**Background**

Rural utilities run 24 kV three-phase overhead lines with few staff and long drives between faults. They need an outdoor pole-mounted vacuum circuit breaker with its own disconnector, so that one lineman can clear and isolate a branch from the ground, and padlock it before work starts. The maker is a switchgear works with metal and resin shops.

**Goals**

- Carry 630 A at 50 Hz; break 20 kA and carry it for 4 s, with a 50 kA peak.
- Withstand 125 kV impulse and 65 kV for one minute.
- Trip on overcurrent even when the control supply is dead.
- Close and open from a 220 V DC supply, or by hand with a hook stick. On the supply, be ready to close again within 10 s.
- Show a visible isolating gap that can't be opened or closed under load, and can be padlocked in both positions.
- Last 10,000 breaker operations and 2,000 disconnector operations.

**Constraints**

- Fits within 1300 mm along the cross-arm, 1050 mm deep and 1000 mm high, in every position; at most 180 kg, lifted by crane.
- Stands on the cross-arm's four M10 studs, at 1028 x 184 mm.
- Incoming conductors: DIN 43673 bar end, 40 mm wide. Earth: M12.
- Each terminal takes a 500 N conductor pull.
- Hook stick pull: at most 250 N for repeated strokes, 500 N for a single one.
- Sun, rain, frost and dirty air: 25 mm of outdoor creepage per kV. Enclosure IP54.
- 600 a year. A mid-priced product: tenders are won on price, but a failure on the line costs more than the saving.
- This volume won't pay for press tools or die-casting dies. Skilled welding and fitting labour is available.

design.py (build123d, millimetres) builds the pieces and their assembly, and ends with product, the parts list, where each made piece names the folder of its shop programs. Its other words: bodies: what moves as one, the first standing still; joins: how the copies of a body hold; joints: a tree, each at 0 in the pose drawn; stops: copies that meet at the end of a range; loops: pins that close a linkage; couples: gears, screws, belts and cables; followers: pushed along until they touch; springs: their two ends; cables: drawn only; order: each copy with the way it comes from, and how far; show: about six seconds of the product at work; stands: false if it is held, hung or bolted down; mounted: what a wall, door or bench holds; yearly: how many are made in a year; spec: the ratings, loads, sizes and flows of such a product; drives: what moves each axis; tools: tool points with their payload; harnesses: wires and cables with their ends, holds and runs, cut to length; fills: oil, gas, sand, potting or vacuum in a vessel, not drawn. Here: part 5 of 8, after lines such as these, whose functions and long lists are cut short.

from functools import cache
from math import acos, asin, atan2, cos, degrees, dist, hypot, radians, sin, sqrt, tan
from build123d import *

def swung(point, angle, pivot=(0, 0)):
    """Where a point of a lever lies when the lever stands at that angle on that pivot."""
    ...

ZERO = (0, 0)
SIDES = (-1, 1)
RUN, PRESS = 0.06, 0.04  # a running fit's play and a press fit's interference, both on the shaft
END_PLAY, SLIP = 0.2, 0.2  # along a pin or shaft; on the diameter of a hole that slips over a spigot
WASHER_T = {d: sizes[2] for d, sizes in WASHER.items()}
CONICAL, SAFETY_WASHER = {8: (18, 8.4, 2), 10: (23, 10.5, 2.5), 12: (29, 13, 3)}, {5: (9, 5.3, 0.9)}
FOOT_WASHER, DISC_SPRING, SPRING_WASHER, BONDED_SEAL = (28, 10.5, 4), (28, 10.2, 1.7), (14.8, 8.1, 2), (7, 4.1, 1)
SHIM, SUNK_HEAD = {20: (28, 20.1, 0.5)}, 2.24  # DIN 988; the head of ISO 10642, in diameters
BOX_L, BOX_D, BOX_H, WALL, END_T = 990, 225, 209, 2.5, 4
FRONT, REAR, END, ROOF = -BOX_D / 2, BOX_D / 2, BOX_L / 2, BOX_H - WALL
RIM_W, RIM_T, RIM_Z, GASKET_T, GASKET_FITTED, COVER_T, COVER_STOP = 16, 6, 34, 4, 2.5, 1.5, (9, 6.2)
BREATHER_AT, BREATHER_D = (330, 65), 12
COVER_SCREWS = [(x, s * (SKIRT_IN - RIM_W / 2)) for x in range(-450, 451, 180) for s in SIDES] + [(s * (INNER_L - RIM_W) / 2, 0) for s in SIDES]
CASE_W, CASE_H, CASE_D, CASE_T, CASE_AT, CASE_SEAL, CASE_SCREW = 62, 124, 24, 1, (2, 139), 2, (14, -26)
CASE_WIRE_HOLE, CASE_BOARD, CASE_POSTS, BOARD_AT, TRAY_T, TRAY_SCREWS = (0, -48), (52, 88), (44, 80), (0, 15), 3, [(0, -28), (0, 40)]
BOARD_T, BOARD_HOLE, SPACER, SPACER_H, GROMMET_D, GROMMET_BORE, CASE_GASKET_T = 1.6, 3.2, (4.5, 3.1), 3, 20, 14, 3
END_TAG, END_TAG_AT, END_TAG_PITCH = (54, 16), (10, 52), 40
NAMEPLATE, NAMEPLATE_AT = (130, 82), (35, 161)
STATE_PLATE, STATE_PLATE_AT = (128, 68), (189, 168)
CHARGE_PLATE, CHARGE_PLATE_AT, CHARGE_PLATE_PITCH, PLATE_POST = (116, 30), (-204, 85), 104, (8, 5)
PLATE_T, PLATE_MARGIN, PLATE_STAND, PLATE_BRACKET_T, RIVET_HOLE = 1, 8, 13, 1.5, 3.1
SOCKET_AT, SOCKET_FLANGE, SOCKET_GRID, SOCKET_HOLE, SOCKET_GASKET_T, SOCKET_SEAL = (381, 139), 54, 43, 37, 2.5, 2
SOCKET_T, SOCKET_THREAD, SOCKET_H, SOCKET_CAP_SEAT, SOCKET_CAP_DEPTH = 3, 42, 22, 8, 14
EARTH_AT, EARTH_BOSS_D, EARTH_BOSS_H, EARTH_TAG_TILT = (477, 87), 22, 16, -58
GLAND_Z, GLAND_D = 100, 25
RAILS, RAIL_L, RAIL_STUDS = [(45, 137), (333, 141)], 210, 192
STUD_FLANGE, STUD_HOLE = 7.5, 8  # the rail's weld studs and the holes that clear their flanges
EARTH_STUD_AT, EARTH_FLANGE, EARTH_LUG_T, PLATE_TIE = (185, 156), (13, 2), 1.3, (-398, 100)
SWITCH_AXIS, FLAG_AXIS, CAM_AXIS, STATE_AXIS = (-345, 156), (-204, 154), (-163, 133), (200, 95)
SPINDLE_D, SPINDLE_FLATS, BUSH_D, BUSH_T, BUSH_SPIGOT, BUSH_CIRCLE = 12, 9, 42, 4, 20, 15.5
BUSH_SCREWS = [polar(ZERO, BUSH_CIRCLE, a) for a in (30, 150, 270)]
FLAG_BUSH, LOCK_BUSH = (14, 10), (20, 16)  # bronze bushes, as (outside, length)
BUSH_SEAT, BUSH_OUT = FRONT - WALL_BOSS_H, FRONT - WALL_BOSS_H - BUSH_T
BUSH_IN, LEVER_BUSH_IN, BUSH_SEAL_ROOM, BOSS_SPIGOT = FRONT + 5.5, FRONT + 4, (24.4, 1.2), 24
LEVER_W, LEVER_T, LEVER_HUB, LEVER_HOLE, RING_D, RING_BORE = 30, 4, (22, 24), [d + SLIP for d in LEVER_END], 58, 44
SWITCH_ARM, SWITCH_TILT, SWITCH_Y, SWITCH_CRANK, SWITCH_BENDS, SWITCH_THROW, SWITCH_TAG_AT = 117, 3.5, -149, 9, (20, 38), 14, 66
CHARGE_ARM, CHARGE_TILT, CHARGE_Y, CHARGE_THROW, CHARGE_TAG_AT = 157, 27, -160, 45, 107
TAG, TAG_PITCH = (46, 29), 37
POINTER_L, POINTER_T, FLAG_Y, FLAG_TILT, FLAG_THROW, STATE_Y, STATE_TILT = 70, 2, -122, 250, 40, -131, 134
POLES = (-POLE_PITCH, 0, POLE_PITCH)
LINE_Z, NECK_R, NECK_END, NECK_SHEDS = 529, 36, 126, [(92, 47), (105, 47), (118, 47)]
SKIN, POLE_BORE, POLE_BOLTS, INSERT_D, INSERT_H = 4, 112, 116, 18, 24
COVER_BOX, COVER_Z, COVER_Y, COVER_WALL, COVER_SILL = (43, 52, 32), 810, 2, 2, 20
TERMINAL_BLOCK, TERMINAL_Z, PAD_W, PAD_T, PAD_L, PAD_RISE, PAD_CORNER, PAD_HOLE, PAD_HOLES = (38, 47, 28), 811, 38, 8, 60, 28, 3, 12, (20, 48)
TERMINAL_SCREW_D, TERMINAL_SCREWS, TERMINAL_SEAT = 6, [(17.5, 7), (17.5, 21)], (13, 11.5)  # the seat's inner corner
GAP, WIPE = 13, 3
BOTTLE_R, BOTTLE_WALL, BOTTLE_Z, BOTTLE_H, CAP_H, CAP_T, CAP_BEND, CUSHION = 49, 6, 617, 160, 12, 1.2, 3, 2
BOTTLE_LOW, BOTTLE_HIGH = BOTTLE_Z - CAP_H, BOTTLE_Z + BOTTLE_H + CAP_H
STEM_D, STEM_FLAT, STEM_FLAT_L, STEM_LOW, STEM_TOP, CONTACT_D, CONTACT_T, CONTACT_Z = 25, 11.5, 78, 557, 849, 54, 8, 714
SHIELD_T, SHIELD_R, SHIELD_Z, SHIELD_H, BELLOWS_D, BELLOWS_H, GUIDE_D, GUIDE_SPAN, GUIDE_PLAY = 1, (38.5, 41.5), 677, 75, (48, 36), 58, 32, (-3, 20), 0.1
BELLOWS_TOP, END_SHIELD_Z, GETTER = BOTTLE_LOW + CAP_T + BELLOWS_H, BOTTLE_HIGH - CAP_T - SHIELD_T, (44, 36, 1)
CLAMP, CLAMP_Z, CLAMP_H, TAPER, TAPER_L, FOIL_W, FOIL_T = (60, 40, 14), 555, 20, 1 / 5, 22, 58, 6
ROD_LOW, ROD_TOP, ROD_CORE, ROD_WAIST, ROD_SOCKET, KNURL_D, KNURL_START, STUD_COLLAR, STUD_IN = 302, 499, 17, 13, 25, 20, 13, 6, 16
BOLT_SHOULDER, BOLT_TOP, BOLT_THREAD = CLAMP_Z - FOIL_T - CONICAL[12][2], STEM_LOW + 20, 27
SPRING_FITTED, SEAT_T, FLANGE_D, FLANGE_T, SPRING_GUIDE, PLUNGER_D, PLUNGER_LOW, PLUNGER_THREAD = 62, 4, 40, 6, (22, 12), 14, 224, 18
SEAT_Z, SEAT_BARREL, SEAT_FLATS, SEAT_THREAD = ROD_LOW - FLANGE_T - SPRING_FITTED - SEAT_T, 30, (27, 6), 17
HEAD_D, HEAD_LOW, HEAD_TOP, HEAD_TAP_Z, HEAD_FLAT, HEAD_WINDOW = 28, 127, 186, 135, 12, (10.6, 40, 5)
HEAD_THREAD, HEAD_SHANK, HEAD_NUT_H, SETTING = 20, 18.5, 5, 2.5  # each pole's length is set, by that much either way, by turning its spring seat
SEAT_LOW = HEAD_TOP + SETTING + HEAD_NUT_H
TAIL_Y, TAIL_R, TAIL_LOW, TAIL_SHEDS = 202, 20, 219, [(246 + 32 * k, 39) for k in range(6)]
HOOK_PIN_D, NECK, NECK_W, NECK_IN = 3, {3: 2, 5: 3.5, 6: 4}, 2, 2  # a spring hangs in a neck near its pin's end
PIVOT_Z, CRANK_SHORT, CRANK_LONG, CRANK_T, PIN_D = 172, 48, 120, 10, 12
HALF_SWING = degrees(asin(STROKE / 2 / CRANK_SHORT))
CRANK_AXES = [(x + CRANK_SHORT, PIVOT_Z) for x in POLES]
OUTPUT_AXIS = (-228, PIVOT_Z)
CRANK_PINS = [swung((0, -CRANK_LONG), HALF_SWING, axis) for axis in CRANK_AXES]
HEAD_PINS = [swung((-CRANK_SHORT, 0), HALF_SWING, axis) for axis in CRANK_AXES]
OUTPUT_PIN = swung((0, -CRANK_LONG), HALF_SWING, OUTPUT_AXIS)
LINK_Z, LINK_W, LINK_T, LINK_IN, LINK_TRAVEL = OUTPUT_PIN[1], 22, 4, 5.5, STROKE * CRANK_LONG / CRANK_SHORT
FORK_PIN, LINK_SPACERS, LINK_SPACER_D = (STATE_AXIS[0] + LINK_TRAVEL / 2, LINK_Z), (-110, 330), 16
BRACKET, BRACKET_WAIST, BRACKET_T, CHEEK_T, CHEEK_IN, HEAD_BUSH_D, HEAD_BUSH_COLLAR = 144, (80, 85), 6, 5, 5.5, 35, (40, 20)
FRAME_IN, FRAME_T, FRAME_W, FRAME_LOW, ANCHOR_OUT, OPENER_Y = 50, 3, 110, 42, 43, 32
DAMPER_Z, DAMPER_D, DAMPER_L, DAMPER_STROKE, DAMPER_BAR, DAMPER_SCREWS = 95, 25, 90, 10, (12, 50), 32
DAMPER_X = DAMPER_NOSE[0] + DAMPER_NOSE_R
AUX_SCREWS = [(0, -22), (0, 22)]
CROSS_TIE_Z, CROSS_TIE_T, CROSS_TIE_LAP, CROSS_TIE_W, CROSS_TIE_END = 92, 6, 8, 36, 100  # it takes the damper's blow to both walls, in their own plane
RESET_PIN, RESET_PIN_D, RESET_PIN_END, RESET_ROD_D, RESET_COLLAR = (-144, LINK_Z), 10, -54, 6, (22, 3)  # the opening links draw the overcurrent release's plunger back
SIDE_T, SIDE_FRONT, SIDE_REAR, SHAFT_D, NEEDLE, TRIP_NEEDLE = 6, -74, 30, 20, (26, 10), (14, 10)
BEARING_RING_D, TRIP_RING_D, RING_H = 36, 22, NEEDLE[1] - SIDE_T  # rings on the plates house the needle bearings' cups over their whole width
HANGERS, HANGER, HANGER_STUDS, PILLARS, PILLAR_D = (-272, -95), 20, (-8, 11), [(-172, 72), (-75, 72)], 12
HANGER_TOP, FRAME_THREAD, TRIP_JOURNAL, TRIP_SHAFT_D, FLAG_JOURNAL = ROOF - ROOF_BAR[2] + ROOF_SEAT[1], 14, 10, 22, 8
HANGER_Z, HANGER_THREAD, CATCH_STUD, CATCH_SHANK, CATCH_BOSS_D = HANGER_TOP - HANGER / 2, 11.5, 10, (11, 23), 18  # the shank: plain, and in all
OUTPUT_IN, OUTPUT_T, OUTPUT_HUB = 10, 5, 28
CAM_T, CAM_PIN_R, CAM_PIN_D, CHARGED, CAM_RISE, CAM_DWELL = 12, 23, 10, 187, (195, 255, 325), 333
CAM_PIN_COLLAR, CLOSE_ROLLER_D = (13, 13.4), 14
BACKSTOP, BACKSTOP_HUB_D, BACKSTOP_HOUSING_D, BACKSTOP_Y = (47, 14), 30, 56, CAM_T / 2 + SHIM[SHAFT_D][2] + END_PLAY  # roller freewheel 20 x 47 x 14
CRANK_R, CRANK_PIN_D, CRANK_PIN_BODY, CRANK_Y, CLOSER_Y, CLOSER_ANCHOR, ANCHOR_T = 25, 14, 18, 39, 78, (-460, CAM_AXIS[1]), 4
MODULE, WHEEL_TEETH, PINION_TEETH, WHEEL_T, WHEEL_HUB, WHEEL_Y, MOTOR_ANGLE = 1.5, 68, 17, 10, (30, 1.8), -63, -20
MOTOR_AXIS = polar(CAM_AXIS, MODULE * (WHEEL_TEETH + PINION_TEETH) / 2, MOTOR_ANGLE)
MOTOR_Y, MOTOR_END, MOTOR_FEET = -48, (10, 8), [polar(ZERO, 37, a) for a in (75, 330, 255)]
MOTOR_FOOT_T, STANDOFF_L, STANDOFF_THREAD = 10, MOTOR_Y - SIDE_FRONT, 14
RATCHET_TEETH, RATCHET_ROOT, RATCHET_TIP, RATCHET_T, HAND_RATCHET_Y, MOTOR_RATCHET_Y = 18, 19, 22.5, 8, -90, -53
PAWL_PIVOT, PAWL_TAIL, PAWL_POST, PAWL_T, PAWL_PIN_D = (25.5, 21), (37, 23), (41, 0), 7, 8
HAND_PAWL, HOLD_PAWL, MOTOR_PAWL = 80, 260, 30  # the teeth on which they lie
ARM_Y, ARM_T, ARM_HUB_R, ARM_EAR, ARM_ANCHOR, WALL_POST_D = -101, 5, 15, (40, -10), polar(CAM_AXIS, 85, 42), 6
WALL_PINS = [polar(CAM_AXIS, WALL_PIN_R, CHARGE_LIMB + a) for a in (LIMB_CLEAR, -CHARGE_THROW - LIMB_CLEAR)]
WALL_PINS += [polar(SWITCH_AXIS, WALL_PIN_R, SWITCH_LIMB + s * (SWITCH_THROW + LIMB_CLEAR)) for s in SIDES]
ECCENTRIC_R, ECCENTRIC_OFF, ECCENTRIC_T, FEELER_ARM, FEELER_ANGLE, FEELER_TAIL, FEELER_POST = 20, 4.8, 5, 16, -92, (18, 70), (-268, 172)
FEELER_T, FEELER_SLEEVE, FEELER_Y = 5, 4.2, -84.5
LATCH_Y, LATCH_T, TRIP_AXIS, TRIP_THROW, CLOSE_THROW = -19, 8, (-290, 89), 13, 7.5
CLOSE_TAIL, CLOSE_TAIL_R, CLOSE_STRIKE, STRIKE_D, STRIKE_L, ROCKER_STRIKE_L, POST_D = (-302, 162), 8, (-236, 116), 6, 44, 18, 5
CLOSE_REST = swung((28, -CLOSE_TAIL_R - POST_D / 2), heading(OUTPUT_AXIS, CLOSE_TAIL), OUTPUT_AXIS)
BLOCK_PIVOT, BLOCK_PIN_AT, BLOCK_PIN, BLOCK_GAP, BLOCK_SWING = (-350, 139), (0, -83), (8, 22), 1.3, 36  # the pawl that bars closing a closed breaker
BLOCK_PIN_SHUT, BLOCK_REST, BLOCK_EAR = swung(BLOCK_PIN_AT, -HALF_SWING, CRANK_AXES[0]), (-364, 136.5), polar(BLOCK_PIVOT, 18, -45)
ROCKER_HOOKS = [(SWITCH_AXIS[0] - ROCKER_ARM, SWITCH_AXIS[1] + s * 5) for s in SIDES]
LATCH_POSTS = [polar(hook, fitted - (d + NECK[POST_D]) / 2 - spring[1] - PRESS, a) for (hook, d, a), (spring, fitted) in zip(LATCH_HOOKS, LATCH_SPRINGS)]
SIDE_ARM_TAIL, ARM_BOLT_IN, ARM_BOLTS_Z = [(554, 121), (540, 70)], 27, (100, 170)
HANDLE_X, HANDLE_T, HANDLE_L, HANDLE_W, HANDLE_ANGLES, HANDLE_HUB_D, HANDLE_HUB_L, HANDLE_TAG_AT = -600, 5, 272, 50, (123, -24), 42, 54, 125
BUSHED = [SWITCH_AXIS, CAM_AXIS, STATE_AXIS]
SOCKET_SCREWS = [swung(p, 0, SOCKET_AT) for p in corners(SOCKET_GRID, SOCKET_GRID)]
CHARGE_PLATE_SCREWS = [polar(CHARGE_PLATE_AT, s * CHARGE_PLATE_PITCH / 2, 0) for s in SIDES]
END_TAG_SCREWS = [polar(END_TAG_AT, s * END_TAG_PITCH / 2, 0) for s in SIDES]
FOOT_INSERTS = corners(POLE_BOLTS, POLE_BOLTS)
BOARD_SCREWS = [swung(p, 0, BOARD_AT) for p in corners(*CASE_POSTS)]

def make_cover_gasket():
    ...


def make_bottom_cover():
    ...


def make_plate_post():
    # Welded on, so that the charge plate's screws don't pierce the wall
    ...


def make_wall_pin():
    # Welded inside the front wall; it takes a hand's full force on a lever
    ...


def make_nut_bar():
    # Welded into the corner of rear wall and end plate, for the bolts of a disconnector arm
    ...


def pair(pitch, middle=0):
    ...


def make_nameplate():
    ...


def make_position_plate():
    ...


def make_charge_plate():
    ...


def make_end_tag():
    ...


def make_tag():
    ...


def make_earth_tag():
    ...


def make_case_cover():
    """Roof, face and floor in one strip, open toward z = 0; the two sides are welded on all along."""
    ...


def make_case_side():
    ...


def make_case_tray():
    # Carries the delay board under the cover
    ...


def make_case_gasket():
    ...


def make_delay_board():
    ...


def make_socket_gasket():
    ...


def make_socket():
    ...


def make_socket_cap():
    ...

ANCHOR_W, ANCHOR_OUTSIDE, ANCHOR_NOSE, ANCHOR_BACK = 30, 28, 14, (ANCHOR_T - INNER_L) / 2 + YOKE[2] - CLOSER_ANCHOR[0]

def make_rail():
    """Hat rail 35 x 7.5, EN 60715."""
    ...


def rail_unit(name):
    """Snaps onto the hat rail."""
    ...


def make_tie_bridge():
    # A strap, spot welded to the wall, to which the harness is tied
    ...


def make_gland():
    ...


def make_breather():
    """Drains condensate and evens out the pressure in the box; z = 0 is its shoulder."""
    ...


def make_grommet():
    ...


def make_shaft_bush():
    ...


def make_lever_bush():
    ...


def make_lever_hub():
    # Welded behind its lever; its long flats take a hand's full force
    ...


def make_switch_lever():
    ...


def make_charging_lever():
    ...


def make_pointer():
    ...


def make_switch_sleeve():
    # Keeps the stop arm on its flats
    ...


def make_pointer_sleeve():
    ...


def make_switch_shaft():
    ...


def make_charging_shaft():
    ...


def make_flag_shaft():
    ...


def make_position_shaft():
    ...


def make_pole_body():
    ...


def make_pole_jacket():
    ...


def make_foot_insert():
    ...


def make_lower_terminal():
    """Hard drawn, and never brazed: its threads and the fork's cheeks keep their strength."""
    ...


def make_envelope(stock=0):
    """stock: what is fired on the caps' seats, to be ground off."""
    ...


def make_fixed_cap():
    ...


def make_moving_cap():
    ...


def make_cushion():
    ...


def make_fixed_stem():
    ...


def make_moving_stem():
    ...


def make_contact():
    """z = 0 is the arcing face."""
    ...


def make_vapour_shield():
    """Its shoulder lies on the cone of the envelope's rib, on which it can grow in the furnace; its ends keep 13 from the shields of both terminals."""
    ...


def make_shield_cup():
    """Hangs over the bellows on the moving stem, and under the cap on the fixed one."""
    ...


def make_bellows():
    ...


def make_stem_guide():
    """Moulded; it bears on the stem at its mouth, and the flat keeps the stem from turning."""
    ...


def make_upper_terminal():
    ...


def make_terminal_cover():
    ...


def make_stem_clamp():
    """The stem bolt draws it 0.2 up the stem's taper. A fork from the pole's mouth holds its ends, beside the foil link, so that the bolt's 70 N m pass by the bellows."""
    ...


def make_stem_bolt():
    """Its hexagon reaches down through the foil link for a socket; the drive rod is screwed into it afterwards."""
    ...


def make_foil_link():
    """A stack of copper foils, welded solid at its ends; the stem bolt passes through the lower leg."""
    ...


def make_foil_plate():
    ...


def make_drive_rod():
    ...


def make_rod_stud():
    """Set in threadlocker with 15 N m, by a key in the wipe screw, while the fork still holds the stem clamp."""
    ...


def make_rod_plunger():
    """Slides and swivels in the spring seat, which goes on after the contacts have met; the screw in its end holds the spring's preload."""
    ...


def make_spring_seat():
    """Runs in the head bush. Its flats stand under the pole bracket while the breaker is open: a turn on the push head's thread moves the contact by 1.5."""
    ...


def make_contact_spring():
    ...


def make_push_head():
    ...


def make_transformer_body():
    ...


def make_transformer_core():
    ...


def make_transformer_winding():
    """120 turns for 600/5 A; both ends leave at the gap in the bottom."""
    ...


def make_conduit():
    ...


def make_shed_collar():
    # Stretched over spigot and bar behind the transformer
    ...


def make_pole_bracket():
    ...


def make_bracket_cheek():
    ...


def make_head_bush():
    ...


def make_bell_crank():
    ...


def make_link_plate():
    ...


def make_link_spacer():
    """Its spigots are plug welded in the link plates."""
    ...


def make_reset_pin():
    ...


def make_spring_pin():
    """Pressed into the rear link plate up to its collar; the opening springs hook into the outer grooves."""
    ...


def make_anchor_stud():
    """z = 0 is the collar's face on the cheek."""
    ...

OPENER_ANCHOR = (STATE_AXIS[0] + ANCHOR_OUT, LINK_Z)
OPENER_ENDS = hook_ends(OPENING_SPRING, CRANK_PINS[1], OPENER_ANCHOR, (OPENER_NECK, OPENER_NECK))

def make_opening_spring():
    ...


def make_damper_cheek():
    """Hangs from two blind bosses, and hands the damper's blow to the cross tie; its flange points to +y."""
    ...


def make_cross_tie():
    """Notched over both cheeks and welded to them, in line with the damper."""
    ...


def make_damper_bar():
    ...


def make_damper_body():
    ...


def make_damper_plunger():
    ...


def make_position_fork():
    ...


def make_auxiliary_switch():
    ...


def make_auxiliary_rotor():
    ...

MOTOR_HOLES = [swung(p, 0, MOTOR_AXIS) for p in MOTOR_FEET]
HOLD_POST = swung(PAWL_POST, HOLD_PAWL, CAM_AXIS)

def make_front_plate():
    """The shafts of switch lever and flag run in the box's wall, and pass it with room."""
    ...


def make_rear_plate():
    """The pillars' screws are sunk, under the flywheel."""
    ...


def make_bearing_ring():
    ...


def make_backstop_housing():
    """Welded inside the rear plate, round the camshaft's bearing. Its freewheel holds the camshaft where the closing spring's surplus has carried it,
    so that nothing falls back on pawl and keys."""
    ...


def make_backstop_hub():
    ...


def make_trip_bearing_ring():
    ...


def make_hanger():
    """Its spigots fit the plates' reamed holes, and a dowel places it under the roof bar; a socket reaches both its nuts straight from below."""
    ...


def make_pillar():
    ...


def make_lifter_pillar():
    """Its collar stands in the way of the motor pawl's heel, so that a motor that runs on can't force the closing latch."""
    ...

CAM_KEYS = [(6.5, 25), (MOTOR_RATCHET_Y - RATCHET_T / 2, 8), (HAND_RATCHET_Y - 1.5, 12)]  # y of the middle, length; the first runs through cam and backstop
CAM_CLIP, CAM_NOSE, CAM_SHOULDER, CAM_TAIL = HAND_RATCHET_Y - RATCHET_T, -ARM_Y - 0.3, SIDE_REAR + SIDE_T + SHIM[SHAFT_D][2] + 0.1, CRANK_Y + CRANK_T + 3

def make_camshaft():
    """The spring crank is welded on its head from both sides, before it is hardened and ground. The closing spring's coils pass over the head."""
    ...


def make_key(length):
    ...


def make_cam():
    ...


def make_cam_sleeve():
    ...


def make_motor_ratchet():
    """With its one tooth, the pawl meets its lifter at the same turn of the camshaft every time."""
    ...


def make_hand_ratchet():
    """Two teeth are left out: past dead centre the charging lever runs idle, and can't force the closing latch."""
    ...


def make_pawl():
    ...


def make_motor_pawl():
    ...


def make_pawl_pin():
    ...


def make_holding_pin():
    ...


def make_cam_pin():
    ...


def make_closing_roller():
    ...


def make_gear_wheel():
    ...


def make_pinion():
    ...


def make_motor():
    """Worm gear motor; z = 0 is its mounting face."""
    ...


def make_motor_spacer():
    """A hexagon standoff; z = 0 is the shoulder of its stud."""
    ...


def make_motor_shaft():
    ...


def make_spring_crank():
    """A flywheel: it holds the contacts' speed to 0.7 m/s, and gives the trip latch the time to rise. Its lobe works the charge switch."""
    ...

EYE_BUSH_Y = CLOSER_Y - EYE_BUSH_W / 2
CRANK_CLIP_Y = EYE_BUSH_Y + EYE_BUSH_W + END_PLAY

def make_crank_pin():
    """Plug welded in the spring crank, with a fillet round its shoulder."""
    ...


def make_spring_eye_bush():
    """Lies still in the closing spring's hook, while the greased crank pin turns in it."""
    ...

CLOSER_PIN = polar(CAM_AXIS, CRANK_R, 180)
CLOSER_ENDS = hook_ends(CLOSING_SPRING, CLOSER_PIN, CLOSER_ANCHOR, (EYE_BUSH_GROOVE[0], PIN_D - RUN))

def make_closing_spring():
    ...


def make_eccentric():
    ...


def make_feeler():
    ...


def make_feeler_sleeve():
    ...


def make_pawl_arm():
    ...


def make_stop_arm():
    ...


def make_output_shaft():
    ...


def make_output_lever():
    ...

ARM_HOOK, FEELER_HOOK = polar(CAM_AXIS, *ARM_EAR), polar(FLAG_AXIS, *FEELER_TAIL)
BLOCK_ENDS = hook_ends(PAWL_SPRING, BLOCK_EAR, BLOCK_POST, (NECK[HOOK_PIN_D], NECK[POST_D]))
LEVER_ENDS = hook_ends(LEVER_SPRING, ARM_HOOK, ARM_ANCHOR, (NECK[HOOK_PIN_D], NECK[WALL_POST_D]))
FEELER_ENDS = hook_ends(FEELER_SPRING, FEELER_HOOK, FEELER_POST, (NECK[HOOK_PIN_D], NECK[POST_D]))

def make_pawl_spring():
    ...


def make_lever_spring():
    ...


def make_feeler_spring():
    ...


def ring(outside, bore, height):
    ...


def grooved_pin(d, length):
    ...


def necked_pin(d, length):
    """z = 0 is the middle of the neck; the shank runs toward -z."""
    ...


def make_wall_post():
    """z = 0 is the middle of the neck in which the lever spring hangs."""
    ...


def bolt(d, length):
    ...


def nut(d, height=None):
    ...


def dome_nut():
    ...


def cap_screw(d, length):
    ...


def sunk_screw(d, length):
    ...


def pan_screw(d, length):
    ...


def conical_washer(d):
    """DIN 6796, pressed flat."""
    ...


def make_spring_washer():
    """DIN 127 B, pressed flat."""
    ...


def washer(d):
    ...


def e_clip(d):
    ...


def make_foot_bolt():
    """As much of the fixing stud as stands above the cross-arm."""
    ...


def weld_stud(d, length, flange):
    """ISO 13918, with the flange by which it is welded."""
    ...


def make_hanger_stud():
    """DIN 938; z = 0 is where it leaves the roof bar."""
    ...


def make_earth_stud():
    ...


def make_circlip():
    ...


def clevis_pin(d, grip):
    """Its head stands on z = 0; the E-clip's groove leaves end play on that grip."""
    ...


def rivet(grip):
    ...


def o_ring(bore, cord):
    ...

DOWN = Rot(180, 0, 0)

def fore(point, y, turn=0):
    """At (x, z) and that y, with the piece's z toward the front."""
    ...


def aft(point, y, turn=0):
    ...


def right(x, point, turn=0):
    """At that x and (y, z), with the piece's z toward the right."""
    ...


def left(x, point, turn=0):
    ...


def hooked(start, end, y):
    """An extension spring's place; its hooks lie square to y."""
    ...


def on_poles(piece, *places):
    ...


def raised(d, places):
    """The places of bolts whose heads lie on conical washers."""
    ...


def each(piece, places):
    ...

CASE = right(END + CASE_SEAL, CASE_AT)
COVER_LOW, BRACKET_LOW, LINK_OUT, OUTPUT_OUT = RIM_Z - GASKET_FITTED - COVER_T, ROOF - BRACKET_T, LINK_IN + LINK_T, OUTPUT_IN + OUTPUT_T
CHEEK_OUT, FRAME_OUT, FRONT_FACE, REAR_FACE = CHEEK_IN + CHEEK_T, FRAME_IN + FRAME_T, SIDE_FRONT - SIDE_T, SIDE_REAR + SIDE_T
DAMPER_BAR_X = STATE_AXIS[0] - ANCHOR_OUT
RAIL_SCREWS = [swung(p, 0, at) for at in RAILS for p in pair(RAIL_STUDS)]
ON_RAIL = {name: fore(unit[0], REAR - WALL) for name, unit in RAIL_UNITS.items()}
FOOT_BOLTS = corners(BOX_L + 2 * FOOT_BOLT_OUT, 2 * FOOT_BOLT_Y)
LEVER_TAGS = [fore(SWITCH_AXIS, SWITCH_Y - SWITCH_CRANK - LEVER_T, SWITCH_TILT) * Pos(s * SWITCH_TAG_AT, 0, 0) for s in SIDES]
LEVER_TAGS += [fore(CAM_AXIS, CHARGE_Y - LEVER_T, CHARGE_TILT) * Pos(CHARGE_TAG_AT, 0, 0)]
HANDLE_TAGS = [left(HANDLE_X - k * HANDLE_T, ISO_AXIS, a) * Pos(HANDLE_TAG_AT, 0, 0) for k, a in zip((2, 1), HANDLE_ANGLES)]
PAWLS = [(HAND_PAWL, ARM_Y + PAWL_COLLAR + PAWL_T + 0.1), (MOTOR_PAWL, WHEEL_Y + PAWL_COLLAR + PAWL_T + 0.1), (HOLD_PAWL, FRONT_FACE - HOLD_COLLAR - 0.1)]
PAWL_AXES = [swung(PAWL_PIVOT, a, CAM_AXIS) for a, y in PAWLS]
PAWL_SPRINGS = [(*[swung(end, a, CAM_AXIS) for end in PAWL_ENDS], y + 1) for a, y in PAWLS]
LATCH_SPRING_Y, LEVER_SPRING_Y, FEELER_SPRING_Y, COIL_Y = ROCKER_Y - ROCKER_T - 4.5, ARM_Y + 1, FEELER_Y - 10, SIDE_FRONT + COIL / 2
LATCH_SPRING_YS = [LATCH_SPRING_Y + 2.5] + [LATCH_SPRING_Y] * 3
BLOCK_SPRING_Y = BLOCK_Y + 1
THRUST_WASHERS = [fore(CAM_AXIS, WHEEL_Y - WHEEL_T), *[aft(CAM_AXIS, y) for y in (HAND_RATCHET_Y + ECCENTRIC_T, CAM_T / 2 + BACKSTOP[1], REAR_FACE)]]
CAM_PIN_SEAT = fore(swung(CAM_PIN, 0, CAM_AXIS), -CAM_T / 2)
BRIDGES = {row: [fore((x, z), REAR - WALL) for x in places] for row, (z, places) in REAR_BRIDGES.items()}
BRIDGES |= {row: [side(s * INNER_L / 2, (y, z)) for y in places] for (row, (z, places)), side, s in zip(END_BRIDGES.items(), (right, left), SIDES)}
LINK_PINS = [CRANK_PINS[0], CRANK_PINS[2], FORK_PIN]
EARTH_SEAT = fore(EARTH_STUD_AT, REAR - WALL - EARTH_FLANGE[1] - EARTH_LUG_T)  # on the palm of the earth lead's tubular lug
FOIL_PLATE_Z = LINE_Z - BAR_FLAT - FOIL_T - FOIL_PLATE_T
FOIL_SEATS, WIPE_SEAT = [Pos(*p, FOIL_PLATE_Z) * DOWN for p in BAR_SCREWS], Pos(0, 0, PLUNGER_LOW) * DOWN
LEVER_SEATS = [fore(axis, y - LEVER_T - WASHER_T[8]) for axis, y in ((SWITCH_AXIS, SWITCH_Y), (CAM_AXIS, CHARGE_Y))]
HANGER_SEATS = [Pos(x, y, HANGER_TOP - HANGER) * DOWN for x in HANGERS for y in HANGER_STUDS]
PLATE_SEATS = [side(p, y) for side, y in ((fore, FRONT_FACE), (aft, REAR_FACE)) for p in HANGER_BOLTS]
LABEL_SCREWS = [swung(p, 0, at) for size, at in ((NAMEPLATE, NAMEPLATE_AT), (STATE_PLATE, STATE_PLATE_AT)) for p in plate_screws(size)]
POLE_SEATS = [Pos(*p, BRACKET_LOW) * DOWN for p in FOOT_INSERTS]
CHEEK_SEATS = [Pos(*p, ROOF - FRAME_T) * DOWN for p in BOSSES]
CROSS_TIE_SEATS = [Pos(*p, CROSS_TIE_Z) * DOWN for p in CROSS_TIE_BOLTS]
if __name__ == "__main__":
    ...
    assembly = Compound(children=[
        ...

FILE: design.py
        *each(make_hanger_stud(), [seat * Pos(0, 0, -HANGER) for seat in HANGER_SEATS]),  # Hanger stud
        *each(weld_stud(6, 8, STUD_FLANGE), [fore(p, REAR - WALL) for p in RAIL_SCREWS]),  # Rail stud
        *each(make_wall_pin(), [aft(p, FRONT + WALL) for p in WALL_PINS]),  # Wall pin
        aft(ARM_ANCHOR, LEVER_SPRING_Y) * make_wall_post(),  # Wall post-1
        *each(make_nut_bar(), [fore((s * (END - ARM_BOLT_IN), sum(ARM_BOLTS_Z) / 2), REAR - WALL, 90 - 90 * s) for s in SIDES]),  # Nut bar
        Pos(0, 0, RIM_Z - GASKET_FITTED) * make_cover_gasket(),  # Cover gasket-1
        Pos(0, 0, COVER_LOW) * make_bottom_cover(),  # Bottom cover-1
        *[Pos(*p, RIM_Z - GASKET_FITTED) * ring(*COVER_STOP, GASKET_FITTED) for p in COVER_SCREWS],  # Cover stop
        *[Pos(*p, COVER_LOW) * DOWN * bolt(6, 10) for p in COVER_SCREWS],  # Cover screw
        Pos(*BREATHER_AT, COVER_LOW) * DOWN * make_breather(),  # Breather-1
        Pos(*BREATHER_AT, COVER_LOW + COVER_T) * nut(BREATHER_D, 4),  # Breather nut-1
        *each(make_foot_bolt(), [Pos(*p, 0) for p in FOOT_BOLTS]),  # Foot bolt
        *[Pos(*p, END_T) * ring(*FOOT_WASHER) for p in FOOT_BOLTS],  # Foot washer
        *[Pos(*p, END_T + FOOT_WASHER[2]) * nut(10) for p in FOOT_BOLTS],  # Foot nut
        fore(NAMEPLATE_AT, FRONT - PLATE_STAND) * make_nameplate(),  # Nameplate-1
        fore(STATE_PLATE_AT, FRONT - PLATE_STAND) * make_position_plate(),  # Position plate-1
        fore(CHARGE_PLATE_AT, FRONT - PLATE_POST[1]) * make_charge_plate(),  # Charge plate-1
        right(END, END_TAG_AT) * make_end_tag(),  # End tag-1
        *[fore(p, FRONT - PLATE_STAND - PLATE_T) * pan_screw(3, 6) for p in LABEL_SCREWS],  # Plate screw
        *[aft(p, FRONT - PLATE_STAND + PLATE_BRACKET_T) * nut(3) for p in LABEL_SCREWS],  # Plate nut
        *[right(END + PLATE_T, p) * pan_screw(3, 5) for p in END_TAG_SCREWS],  # End tag screw
        *each(make_plate_post(), [fore(p, FRONT) for p in CHARGE_PLATE_SCREWS]),  # Plate post
        *[fore(p, FRONT - PLATE_POST[1] - PLATE_T) * pan_screw(3, 5) for p in CHARGE_PLATE_SCREWS],  # Charge plate screw
        *[fore(EARTH_AT, FRONT - EARTH_BOSS_H - k * WASHER_T[12]) * washer(12) for k in range(2)],  # Earth washer
        fore(EARTH_AT, FRONT - EARTH_BOSS_H - 2 * WASHER_T[12], EARTH_TAG_TILT) * make_earth_tag(),  # Earth tag-1
        fore(EARTH_AT, FRONT - EARTH_BOSS_H - PLATE_T - 2 * WASHER_T[12]) * bolt(12, 20),  # Earth bolt-1
        fore(SOCKET_AT, FRONT) * make_socket_gasket(),  # Socket gasket-1
        fore(SOCKET_AT, FRONT - SOCKET_SEAL) * make_socket(),  # Control socket-1
        fore(SOCKET_AT, FRONT - SOCKET_SEAL - SOCKET_CAP_SEAT) * make_socket_cap(),  # Socket cap-1
        *[fore(p, FRONT - SOCKET_SEAL - SOCKET_T) * ring(*BONDED_SEAL) for p in SOCKET_SCREWS],  # Socket washer
        *[fore(p, FRONT - SOCKET_SEAL - SOCKET_T - BONDED_SEAL[2]) * pan_screw(4, 12) for p in SOCKET_SCREWS],  # Socket screw
        *[aft(p, FRONT + WALL) * nut(4) for p in SOCKET_SCREWS],  # Socket nut
        right(END, CASE_AT) * make_case_gasket(),  # Case gasket-1
        CASE * make_case_tray(),  # Case tray-1
        *[left(END - END_T, swung(p, 0, CASE_AT)) * pan_screw(3, 10) for p in TRAY_SCREWS],  # Tray screw
        *[right(END, swung(p, 0, CASE_AT)) * ring(*SPACER, CASE_SEAL) for p in TRAY_SCREWS],  # Tray stop
        CASE * make_case_cover(),  # Case cover-1
        *each(make_case_side(), [CASE * right(x, ZERO) for x in (-CASE_W / 2, CASE_W / 2 - CASE_T)]),  # Case side
        *[side((END + CASE_SCREW[0], CASE_AT[1] + CASE_SCREW[1]), CASE_AT[0] + s * CASE_W / 2) * pan_screw(3, 5) for side, s in zip((fore, aft), SIDES)],  # Case screw
        left(END - END_T, swung(CASE_WIRE_HOLE, 0, CASE_AT)) * make_grommet(),  # Grommet-1
        *[CASE * Pos(*p, TRAY_T) * ring(*SPACER, SPACER_H) for p in BOARD_SCREWS],  # Board spacer
        CASE * Pos(*BOARD_AT, TRAY_T + SPACER_H) * make_delay_board(),  # Delay board-1
        *[CASE * Pos(*p, TRAY_T + SPACER_H + BOARD_T) * pan_screw(3, 8) for p in BOARD_SCREWS],  # Board screw
        *each(make_rail(), [fore(at, REAR - WALL) for at in RAILS]),  # Terminal rail
        *[fore(p, REAR - WALL - 1) * nut(6) for p in RAIL_SCREWS],  # Rail nut
        ON_RAIL["Terminal strip"] * rail_unit("Terminal strip"),  # Terminal strip-1
        ON_RAIL["Anti-pumping relay"] * rail_unit("Anti-pumping relay"),  # Anti-pumping relay-1
        ON_RAIL["Heater"] * rail_unit("Heater"),  # Heater-1
        ON_RAIL["Interposing transformer"] * rail_unit("Interposing transformer"),  # Interposing transformer-1
        ON_RAIL["Trip capacitor"] * rail_unit("Trip capacitor"),  # Trip capacitor-1
        *each(make_tie_bridge(), sum(BRIDGES.values(), [])),  # Tie bridge
        fore(EARTH_STUD_AT, REAR - WALL) * make_earth_stud(),  # Earth stud-1
        EARTH_SEAT * ring(*SAFETY_WASHER[5]),  # Earth lock washer-1
        EARTH_SEAT * Pos(0, 0, SAFETY_WASHER[5][2]) * nut(5),  # Earth nut-1
        *on_poles(make_gland(), aft((0, GLAND_Z), REAR)),  # Gland
        *on_poles(nut(GLAND_D, 5), fore((0, GLAND_Z), REAR - WALL)),  # Gland nut

        *each(make_lever_bush(), [fore(axis, BUSH_SEAT) for axis in (SWITCH_AXIS, CAM_AXIS)]),  # Lever bush
        fore(STATE_AXIS, BUSH_SEAT) * make_shaft_bush(),  # Shaft bush-1
        *[fore(axis, BUSH_SEAT + BUSH_SEAL_ROOM[1] / 2) * o_ring(BUSH_SPIGOT, 1.5) for axis in BUSHED],  # Bush seal
        *[fore(swung(p, 0, axis), BUSH_OUT) * pan_screw(4, 8) for axis in BUSHED for p in BUSH_SCREWS],  # Bush screw
        *[fore(axis, BUSH_SEAT + 2.5) * o_ring(13.5, 1.5) for axis in (SWITCH_AXIS, CAM_AXIS)],  # Lever seal
        *[fore(axis, FRONT) * o_ring(9.5, 1.5) for axis in (STATE_AXIS, FLAG_AXIS)],  # Shaft seal
        *[fore(axis, BUSH_IN + 1.35) * e_clip(SPINDLE_D) for axis in (STATE_AXIS, FLAG_AXIS)],  # Shaft clip
        fore(SWITCH_AXIS, 0) * make_switch_shaft(),  # Switch shaft-1
        fore(SWITCH_AXIS, ARM_Y) * make_stop_arm(),  # Stop arm-1
        aft(SWITCH_AXIS, ARM_Y) * make_switch_sleeve(),  # Switch sleeve-1
        fore(SWITCH_AXIS, SWITCH_Y, SWITCH_TILT) * make_switch_lever(),  # Open-close lever-1
        fore(CAM_AXIS, 0) * make_charging_shaft(),  # Charging shaft-1
        *each(make_lever_hub(), [aft(SWITCH_AXIS, SWITCH_Y, SWITCH_TILT), aft(CAM_AXIS, CHARGE_Y, CHARGE_TILT)]),  # Lever hub
        fore(CAM_AXIS, CHARGE_Y, CHARGE_TILT) * make_charging_lever(),  # Charging lever-1
        *each(washer(8), [seat * DOWN for seat in LEVER_SEATS]),  # Lever washer
        *each(make_spring_washer(), LEVER_SEATS),  # Lever lock washer
        *each(dome_nut(), [seat * Pos(0, 0, SPRING_WASHER[2]) for seat in LEVER_SEATS]),  # Lever nut
        *each(make_tag(), [LEVER_TAGS[0], HANDLE_TAGS[0]]),  # Open tag
        *each(make_tag(), [LEVER_TAGS[1], HANDLE_TAGS[1]]),  # Close tag
        LEVER_TAGS[2] * make_tag(),  # Charge tag-1
        *[tag * Pos(*p, PLATE_T) * rivet(LEVER_T + PLATE_T) for tag in LEVER_TAGS for p in pair(TAG_PITCH)],  # Lever rivet
        *[tag * Pos(*p, PLATE_T) * rivet(HANDLE_T + PLATE_T) for tag in HANDLE_TAGS for p in pair(TAG_PITCH)],  # Handle rivet
        fore(STATE_AXIS, 0) * make_position_shaft(),  # Position shaft-1
        fore(STATE_AXIS, BUSH_OUT - END_PLAY) * make_pointer_sleeve(),  # Pointer sleeve-1
        aft(FLAG_AXIS, BUSH_SEAT) * ring(FLAG_BUSH[0] + PRESS, SPINDLE_D, FLAG_BUSH[1]),  # Flag bush-1
        fore(FLAG_AXIS, 0) * make_flag_shaft(),  # Flag shaft-1
        *each(make_pointer(), [fore(STATE_AXIS, STATE_Y, STATE_TILT), fore(FLAG_AXIS, FLAG_Y, FLAG_TILT)]),  # Pointer
        *[fore(axis, y - POINTER_T) * washer(5) for axis, y in ((STATE_AXIS, STATE_Y), (FLAG_AXIS, FLAG_Y))],  # Pointer washer
        *[fore(axis, y - POINTER_T - WASHER_T[5]) * pan_screw(5, 8) for axis, y in ((STATE_AXIS, STATE_Y), (FLAG_AXIS, FLAG_Y))],  # Pointer screw

        *on_poles(make_pole_body()),  # Pole body
        *on_poles(make_pole_jacket()),  # Pole jacket
        *on_poles(make_foot_insert(), *[Pos(*p, BOX_H) for p in FOOT_INSERTS]),  # Foot insert
        *on_poles(make_lower_terminal()),  # Lower terminal
        *on_poles(make_cushion()),  # Cushion
        *on_poles(make_envelope(), Pos(0, 0, BOTTLE_Z)),  # Envelope
        *on_poles(make_fixed_cap(), Pos(0, 0, BOTTLE_Z + BOTTLE_H)),  # Fixed cap
        *on_poles(make_moving_cap(), Pos(0, 0, BOTTLE_Z) * DOWN),  # Bellows cap
        *on_poles(make_vapour_shield(), Pos(0, 0, SHIELD_Z)),  # Vapour shield
        *on_poles(make_shield_cup(), Pos(0, 0, END_SHIELD_Z)),  # End shield
        *on_poles(make_shield_cup(), Pos(0, 0, BELLOWS_TOP)),  # Bellows shield
        *on_poles(ring(*GETTER), Pos(0, 0, END_SHIELD_Z - GETTER[2])),  # Getter
        *on_poles(make_fixed_stem()),  # Fixed stem
        *on_poles(make_moving_stem()),  # Moving stem
        *on_poles(make_contact(), Pos(0, 0, CONTACT_Z)),  # Fixed contact
        *on_poles(make_contact(), Pos(0, 0, CONTACT_Z - GAP) * DOWN),  # Moving contact
        *on_poles(make_bellows(), Pos(0, 0, BOTTLE_LOW + CAP_T)),  # Bellows
        *on_poles(make_stem_guide(), Pos(0, 0, BOTTLE_LOW)),  # Stem guide
        *on_poles(make_upper_terminal(), Pos(0, 0, TERMINAL_Z)),  # Upper terminal
        *on_poles(cap_screw(TERMINAL_SCREW_D, 30), *[Pos(0, 0, TERMINAL_Z) * right(TERMINAL_SEAT[0], p) for p in TERMINAL_SCREWS]),  # Terminal screw
        Pos(POLES[0], 0, COVER_Z) * make_terminal_cover(),  # Yellow terminal cover-1
        Pos(POLES[1], 0, COVER_Z) * make_terminal_cover(),  # Green terminal cover-1
        Pos(POLES[2], 0, COVER_Z) * make_terminal_cover(),  # Red terminal cover-1
        *on_poles(make_stem_clamp(), Pos(0, 0, CLAMP_Z)),  # Stem clamp
        *on_poles(make_foil_link()),  # Foil link
        *on_poles(make_foil_plate(), Pos(0, 0, FOIL_PLATE_Z)),  # Foil plate
        *on_poles(conical_washer(8), *FOIL_SEATS),  # Foil washer
        *on_poles(cap_screw(8, 25), *raised(8, FOIL_SEATS)),  # Foil screw
        *on_poles(conical_washer(12), Pos(0, 0, BOLT_SHOULDER)),  # Stud washer
        *on_poles(make_stem_bolt()),  # Stem bolt
        *on_poles(make_rod_stud(), Pos(0, 0, ROD_TOP)),  # Rod stud
        *on_poles(make_drive_rod(), Pos(0, 0, ROD_LOW)),  # Drive rod
        *on_poles(make_rod_plunger(), Pos(0, 0, ROD_LOW)),  # Rod plunger
        *on_poles(make_contact_spring(), Pos(0, 0, SEAT_Z + SEAT_T)),  # Contact spring
        *on_poles(make_spring_seat()),  # Spring seat
        *on_poles(conical_washer(8), WIPE_SEAT),  # Wipe washer
        *on_poles(cap_screw(8, 16), *raised(8, [WIPE_SEAT])),  # Wipe screw
        *on_poles(make_push_head()),  # Push head
        *on_poles(nut(HEAD_THREAD, HEAD_NUT_H), Pos(0, 0, SEAT_LOW) * DOWN),  # Head nut
        *on_poles(o_ring(120, 4), Pos(0, 0, BOX_H + 1.55)),  # Pole seal
        *on_poles(o_ring(INSERT_D, 2), *[Pos(*p, BOX_H + 0.78) for p in FOOT_INSERTS]),  # Bolt seal
        *on_poles(make_pole_bracket(), Pos(0, 0, BRACKET_LOW)),  # Pole bracket
        *on_poles(make_bracket_cheek(), fore((CRANK_SHORT, PIVOT_Z), -CHEEK_IN), fore((CRANK_SHORT, PIVOT_Z), CHEEK_OUT)),  # Bracket cheek
        *on_poles(make_head_bush(), Pos(0, 0, ROOF)),  # Head bush
        *on_poles(conical_washer(10), *POLE_SEATS),  # Pole washer
        *on_poles(bolt(10, 25), *raised(10, POLE_SEATS)),  # Pole bolt

        *on_poles(make_transformer_body()),  # Transformer body
        *on_poles(make_transformer_core(), fore((0, LINE_Z), TAIL_Y)),  # Transformer core
        *on_poles(make_transformer_winding(), fore((0, LINE_Z), TAIL_Y)),  # Transformer winding
        *on_poles(make_conduit()),  # Conduit
        *on_poles(make_shed_collar(), aft((0, LINE_Z), 0)),  # Shed collar

        *each(make_bell_crank(), [fore(axis, 0, HALF_SWING) for axis in CRANK_AXES]),  # Bell crank
        fore(swung(BLOCK_PIN_AT, HALF_SWING, CRANK_AXES[0]), CRANK_T / 2) * grooved_pin(*BLOCK_PIN),  # Blocking pin-1
        *[fore(p, -CHEEK_OUT) * clevis_pin(PIN_D, 2 * CHEEK_OUT) for p in CRANK_AXES],  # Pivot pin
        *[aft(p, CHEEK_OUT + END_PLAY, 90) * e_clip(PIN_D) for p in CRANK_AXES],  # Pivot clip
        *[fore(p, -(HEAD_D + END_PLAY) / 2) * clevis_pin(PIN_D, HEAD_D) for p in HEAD_PINS],  # Head pin
        *[aft(p, (HEAD_D + END_PLAY) / 2, 90) * e_clip(PIN_D) for p in HEAD_PINS],  # Head clip
        *each(make_link_plate(), [fore((0, LINK_Z), y) for y in (-LINK_IN, LINK_OUT)]),  # Link plate
        *each(make_link_spacer(), [fore((x, LINK_Z), 0) for x in LINK_SPACERS]),  # Link spacer
        fore(RESET_PIN, LINK_OUT) * make_reset_pin(),  # Reset pin-1
        *[fore(p, -LINK_OUT) * clevis_pin(PIN_D, 2 * LINK_OUT) for p in LINK_PINS],  # Link pin
        *[aft(p, LINK_OUT + END_PLAY, 90) * e_clip(PIN_D) for p in LINK_PINS],  # Link clip
        fore(OUTPUT_PIN, -OUTPUT_OUT) * clevis_pin(PIN_D, 2 * OUTPUT_OUT),  # Output pin-1
        aft(OUTPUT_PIN, OUTPUT_OUT + END_PLAY, 90) * e_clip(PIN_D),  # Output clip-1
        fore(CRANK_PINS[1], 0) * make_spring_pin(),  # Spring pin-1

        fore(CRANK_PINS[1], -LINK_OUT - 0.25, 90) * e_clip(PIN_D),  # Spring pin clip-1
        *each(make_anchor_stud(), [side(OPENER_ANCHOR, s * FRAME_IN) for side, s in zip((fore, aft), SIDES)]),  # Anchor stud
        *[side(OPENER_ANCHOR, s * FRAME_OUT) * nut(10) for side, s in zip((fore, aft), SIDES)],  # Anchor nut
        *[hooked(*OPENER_ENDS, s * OPENER_Y) * make_opening_spring() for s in SIDES],  # Opening spring
        *each(make_damper_cheek(), [Pos(STATE_AXIS[0], 0, 0) * Rot(0, 0, a) for a in (180, 0)]),  # Damper cheek
        *each(conical_washer(8), CHEEK_SEATS),  # Cheek washer
        *each(bolt(8, 16), raised(8, CHEEK_SEATS)),  # Cheek bolt
        Pos(0, 0, CROSS_TIE_Z) * make_cross_tie(),  # Cross tie-1
        *each(conical_washer(8), CROSS_TIE_SEATS),  # Cross tie washer
        *each(bolt(8, 20), raised(8, CROSS_TIE_SEATS)),  # Cross tie bolt
        fore((DAMPER_BAR_X, DAMPER_Z), 0) * make_damper_bar(),  # Damper bar-1
        *[side((DAMPER_BAR_X, DAMPER_Z + v * DAMPER_SCREWS / 2), s * FRAME_OUT) * cap_screw(6, 16) for side, s in zip((fore, aft), SIDES) for v in SIDES],  # Damper bar screw
        right(DAMPER_X + 8, (0, DAMPER_Z)) * make_damper_body(),  # Damper-1
        right(DAMPER_X + 8, (0, DAMPER_Z)) * make_damper_plunger(),  # Damper plunger-1
        *[side(DAMPER_BAR_X + s * DAMPER_BAR[0] / 2, (0, DAMPER_Z)) * nut(DAMPER_D, 6) for side, s in zip((left, right), SIDES)],  # Damper nut
        fore(STATE_AXIS, 0) * make_position_fork(),  # Position fork-1
        aft(STATE_AXIS, FRAME_OUT) * make_auxiliary_switch(),  # Auxiliary switch-1
        aft(STATE_AXIS, FRAME_OUT) * make_auxiliary_rotor(),  # Auxiliary rotor-1
        *[fore(swung(p, 0, STATE_AXIS), FRAME_IN) * cap_screw(4, 10) for p in AUX_SCREWS],  # Auxiliary screw

        fore(ZERO, SIDE_FRONT) * make_front_plate(),  # Front plate-1
        fore(ZERO, REAR_FACE) * make_rear_plate(),  # Rear plate-1
        *each(make_hanger(), [fore((x, HANGER_Z), SIDE_REAR) for x in HANGERS]),  # Hanger
        *each(conical_washer(8), HANGER_SEATS),  # Hanger washer
        *each(nut(8), raised(8, HANGER_SEATS)),  # Hanger nut
        *each(conical_washer(8), PLATE_SEATS),  # Plate washer
        *each(bolt(8, 16), raised(8, PLATE_SEATS)),  # Plate bolt
        fore(PILLARS[0], SIDE_REAR) * make_lifter_pillar(),  # Lifter pillar-1
        fore(PILLARS[1], SIDE_REAR) * make_pillar(),  # Pillar-1
        *[fore(p, FRONT_FACE) * cap_screw(6, 16) for p in PILLARS],  # Front plate screw
        *each(sunk_screw(6, 16), [aft(p, REAR_FACE) for p in PILLARS]),  # Rear plate screw
        *each(make_bearing_ring(), [fore(CAM_AXIS, FRONT_FACE), aft(OUTPUT_AXIS, SIDE_FRONT), fore(OUTPUT_AXIS, SIDE_REAR)]),  # Bearing ring
        fore(CAM_AXIS, SIDE_REAR) * make_backstop_housing(),  # Backstop housing-1
        aft(CAM_AXIS, BACKSTOP_Y) * ring(BACKSTOP[0], BACKSTOP_HUB_D, BACKSTOP[1]),  # Backstop-1
        fore(CAM_AXIS, CAM_T / 2 + BACKSTOP[1]) * make_backstop_hub(),  # Backstop hub-1
        *each(make_trip_bearing_ring(), [fore(TRIP_AXIS, FRONT_FACE), aft(TRIP_AXIS, REAR_FACE)]),  # Trip bearing ring
        *[fore(axis, y) * ring(NEEDLE[0], SHAFT_D, NEEDLE[1]) for axis, y in ((CAM_AXIS, SIDE_FRONT), (OUTPUT_AXIS, SIDE_FRONT + RING_H))],  # Front bearing
        *[fore(axis, REAR_FACE) * ring(NEEDLE[0], SHAFT_D, NEEDLE[1]) for axis in (CAM_AXIS, OUTPUT_AXIS)],  # Rear bearing
        *each(ring(TRIP_NEEDLE[0], TRIP_JOURNAL, TRIP_NEEDLE[1]), [fore(TRIP_AXIS, SIDE_FRONT), aft(TRIP_AXIS, SIDE_REAR)]),  # Trip bearing
        fore(CAM_AXIS, 0) * make_camshaft(),  # Camshaft-1
        fore(CAM_AXIS, CAM_KEYS[0][0]) * make_key(CAM_KEYS[0][1]),  # Cam key-1
        fore(CAM_AXIS, CAM_KEYS[1][0]) * make_key(CAM_KEYS[1][1]),  # Motor ratchet key-1
        fore(CAM_AXIS, CAM_KEYS[2][0]) * make_key(CAM_KEYS[2][1]),  # Hand ratchet key-1
        fore(CAM_AXIS, CAM_CLIP) * make_circlip(),  # Circlip-1
        fore(CAM_AXIS, 0) * make_cam(),  # Cam-1
        CAM_PIN_SEAT * make_cam_pin(),  # Cam pin-1
        CAM_PIN_SEAT * Pos(0, 0, CAM_PIN_COLLAR[1] + END_PLAY / 2) * make_closing_roller(),  # Closing roller-1
        CAM_PIN_SEAT * Pos(0, 0, CAM_PIN_COLLAR[1] + PAWL_T + END_PLAY) * Rot(0, 0, 90) * e_clip(PAWL_PIN_D),  # Cam pin clip-1
        *each(ring(*SHIM[SHAFT_D]), THRUST_WASHERS),  # Thrust washer
        fore(CAM_AXIS, -CAM_T / 2) * make_cam_sleeve(),  # Cam sleeve-1
        fore(CAM_AXIS, HAND_RATCHET_Y) * make_hand_ratchet(),  # Hand ratchet-1
        fore(CAM_AXIS, MOTOR_RATCHET_Y) * make_motor_ratchet(),  # Motor ratchet-1
        fore(CAM_AXIS, HAND_RATCHET_Y + ECCENTRIC_T) * make_eccentric(),  # Eccentric-1
        fore(CAM_AXIS, CRANK_Y + CRANK_T) * make_spring_crank(),  # Spring crank-1
        aft(CLOSER_PIN, CRANK_Y) * make_crank_pin(),  # Crank pin-1
        aft(CLOSER_PIN, EYE_BUSH_Y) * make_spring_eye_bush(),  # Spring eye bush-1
        aft(CLOSER_PIN, CRANK_CLIP_Y, 90) * e_clip(PIN_D),  # Crank clip-1
        hooked(*CLOSER_ENDS, CLOSER_Y) * make_closing_spring(),  # Closing spring-1
        fore(CLOSER_ANCHOR, CLOSER_Y - ANCHOR_OUTSIDE / 2) * clevis_pin(PIN_D, ANCHOR_OUTSIDE),  # Anchor pin-1
        aft(CLOSER_ANCHOR, CLOSER_Y + ANCHOR_OUTSIDE / 2 + END_PLAY, 90) * e_clip(PIN_D),  # Anchor clip-1
        fore(CAM_AXIS, WHEEL_Y) * make_gear_wheel(),  # Gear wheel-1
        fore(MOTOR_AXIS, WHEEL_Y + 0.5) * make_pinion(),  # Pinion-1
        fore(MOTOR_AXIS, MOTOR_Y) * make_motor(),  # Motor-1
        fore(MOTOR_AXIS, MOTOR_Y) * make_motor_shaft(),  # Motor shaft-1
        *each(make_motor_spacer(), [aft(p, SIDE_FRONT) for p in MOTOR_HOLES]),  # Motor spacer
        *[aft(p, MOTOR_Y + MOTOR_FOOT_T) * cap_screw(6, 20) for p in MOTOR_HOLES],  # Motor screw
        fore(CAM_AXIS, ARM_Y) * make_pawl_arm(),  # Pawl arm-1
        *each(make_pawl(), [fore(CAM_AXIS, y, a) for a, y in PAWLS[::2]]),  # Pawl
        fore(CAM_AXIS, PAWLS[1][1], MOTOR_PAWL) * make_motor_pawl(),  # Motor pawl-1
        *each(make_pawl_pin(), [aft(PAWL_AXES[0], ARM_Y), aft(PAWL_AXES[1], WHEEL_Y)]),  # Pawl pin
        fore(PAWL_AXES[2], FRONT_FACE) * make_holding_pin(),  # Holding pin-1
        *each(e_clip(PAWL_PIN_D), [aft(PAWL_AXES[k], PAWLS[k][1] + 0.1, -90) for k in range(2)] + [fore(PAWL_AXES[2], PAWLS[2][1] - PAWL_T - 0.1, 90)]),  # Pawl clip
        *[aft(swung(PAWL_POST, a, CAM_AXIS), y + 1) * necked_pin(POST_D, 18) for a, y in PAWLS[:2]],  # Pawl post
        *[aft(swung(PAWL_TAIL, a, CAM_AXIS), y + 1) * necked_pin(HOOK_PIN_D, 10) for a, y in PAWLS],  # Tail pin
        *each(necked_pin(HOOK_PIN_D, 8), [aft(ARM_HOOK, LEVER_SPRING_Y), aft(BLOCK_EAR, BLOCK_SPRING_Y)]),  # Ear pin
        *[fore(p, y) * necked_pin(HOOK_PIN_D, 12) for p, y in zip([*ROCKER_HOOKS, FEELER_HOOK], (LATCH_SPRING_Y, LATCH_SPRING_Y, FEELER_SPRING_Y))],  # Hook pin
        fore(HOLD_POST, PAWLS[2][1] + 1) * necked_pin(POST_D, 16),  # Front post-1
        fore(FEELER_POST, FEELER_SPRING_Y) * necked_pin(POST_D, 22),  # Feeler post-1
        *[aft(p, y) * necked_pin(POST_D, 45) for p, y in zip(LATCH_POSTS, LATCH_SPRING_YS)],  # Latch post
        aft(CLOSE_REST, FRONT_FACE) * grooved_pin(POST_D, 60),  # Latch rest-1
        *[hooked(*ends) * make_pawl_spring() for ends in [*PAWL_SPRINGS, (*BLOCK_ENDS, BLOCK_SPRING_Y)]],  # Pawl spring
        hooked(*LEVER_ENDS, LEVER_SPRING_Y) * make_lever_spring(),  # Lever spring-1
        fore(FLAG_AXIS, FEELER_Y) * make_feeler(),  # Feeler-1
        aft(FLAG_AXIS, FEELER_Y) * make_feeler_sleeve(),  # Feeler sleeve-1
        hooked(*FEELER_ENDS, FEELER_SPRING_Y) * make_feeler_spring(),  # Feeler spring-1
        fore(OUTPUT_AXIS, 0) * make_output_shaft(),  # Output shaft-1
        *each(make_output_lever(), [fore(OUTPUT_AXIS, y, HALF_SWING) for y in (-OUTPUT_IN, OUTPUT_OUT)]),  # Output lever
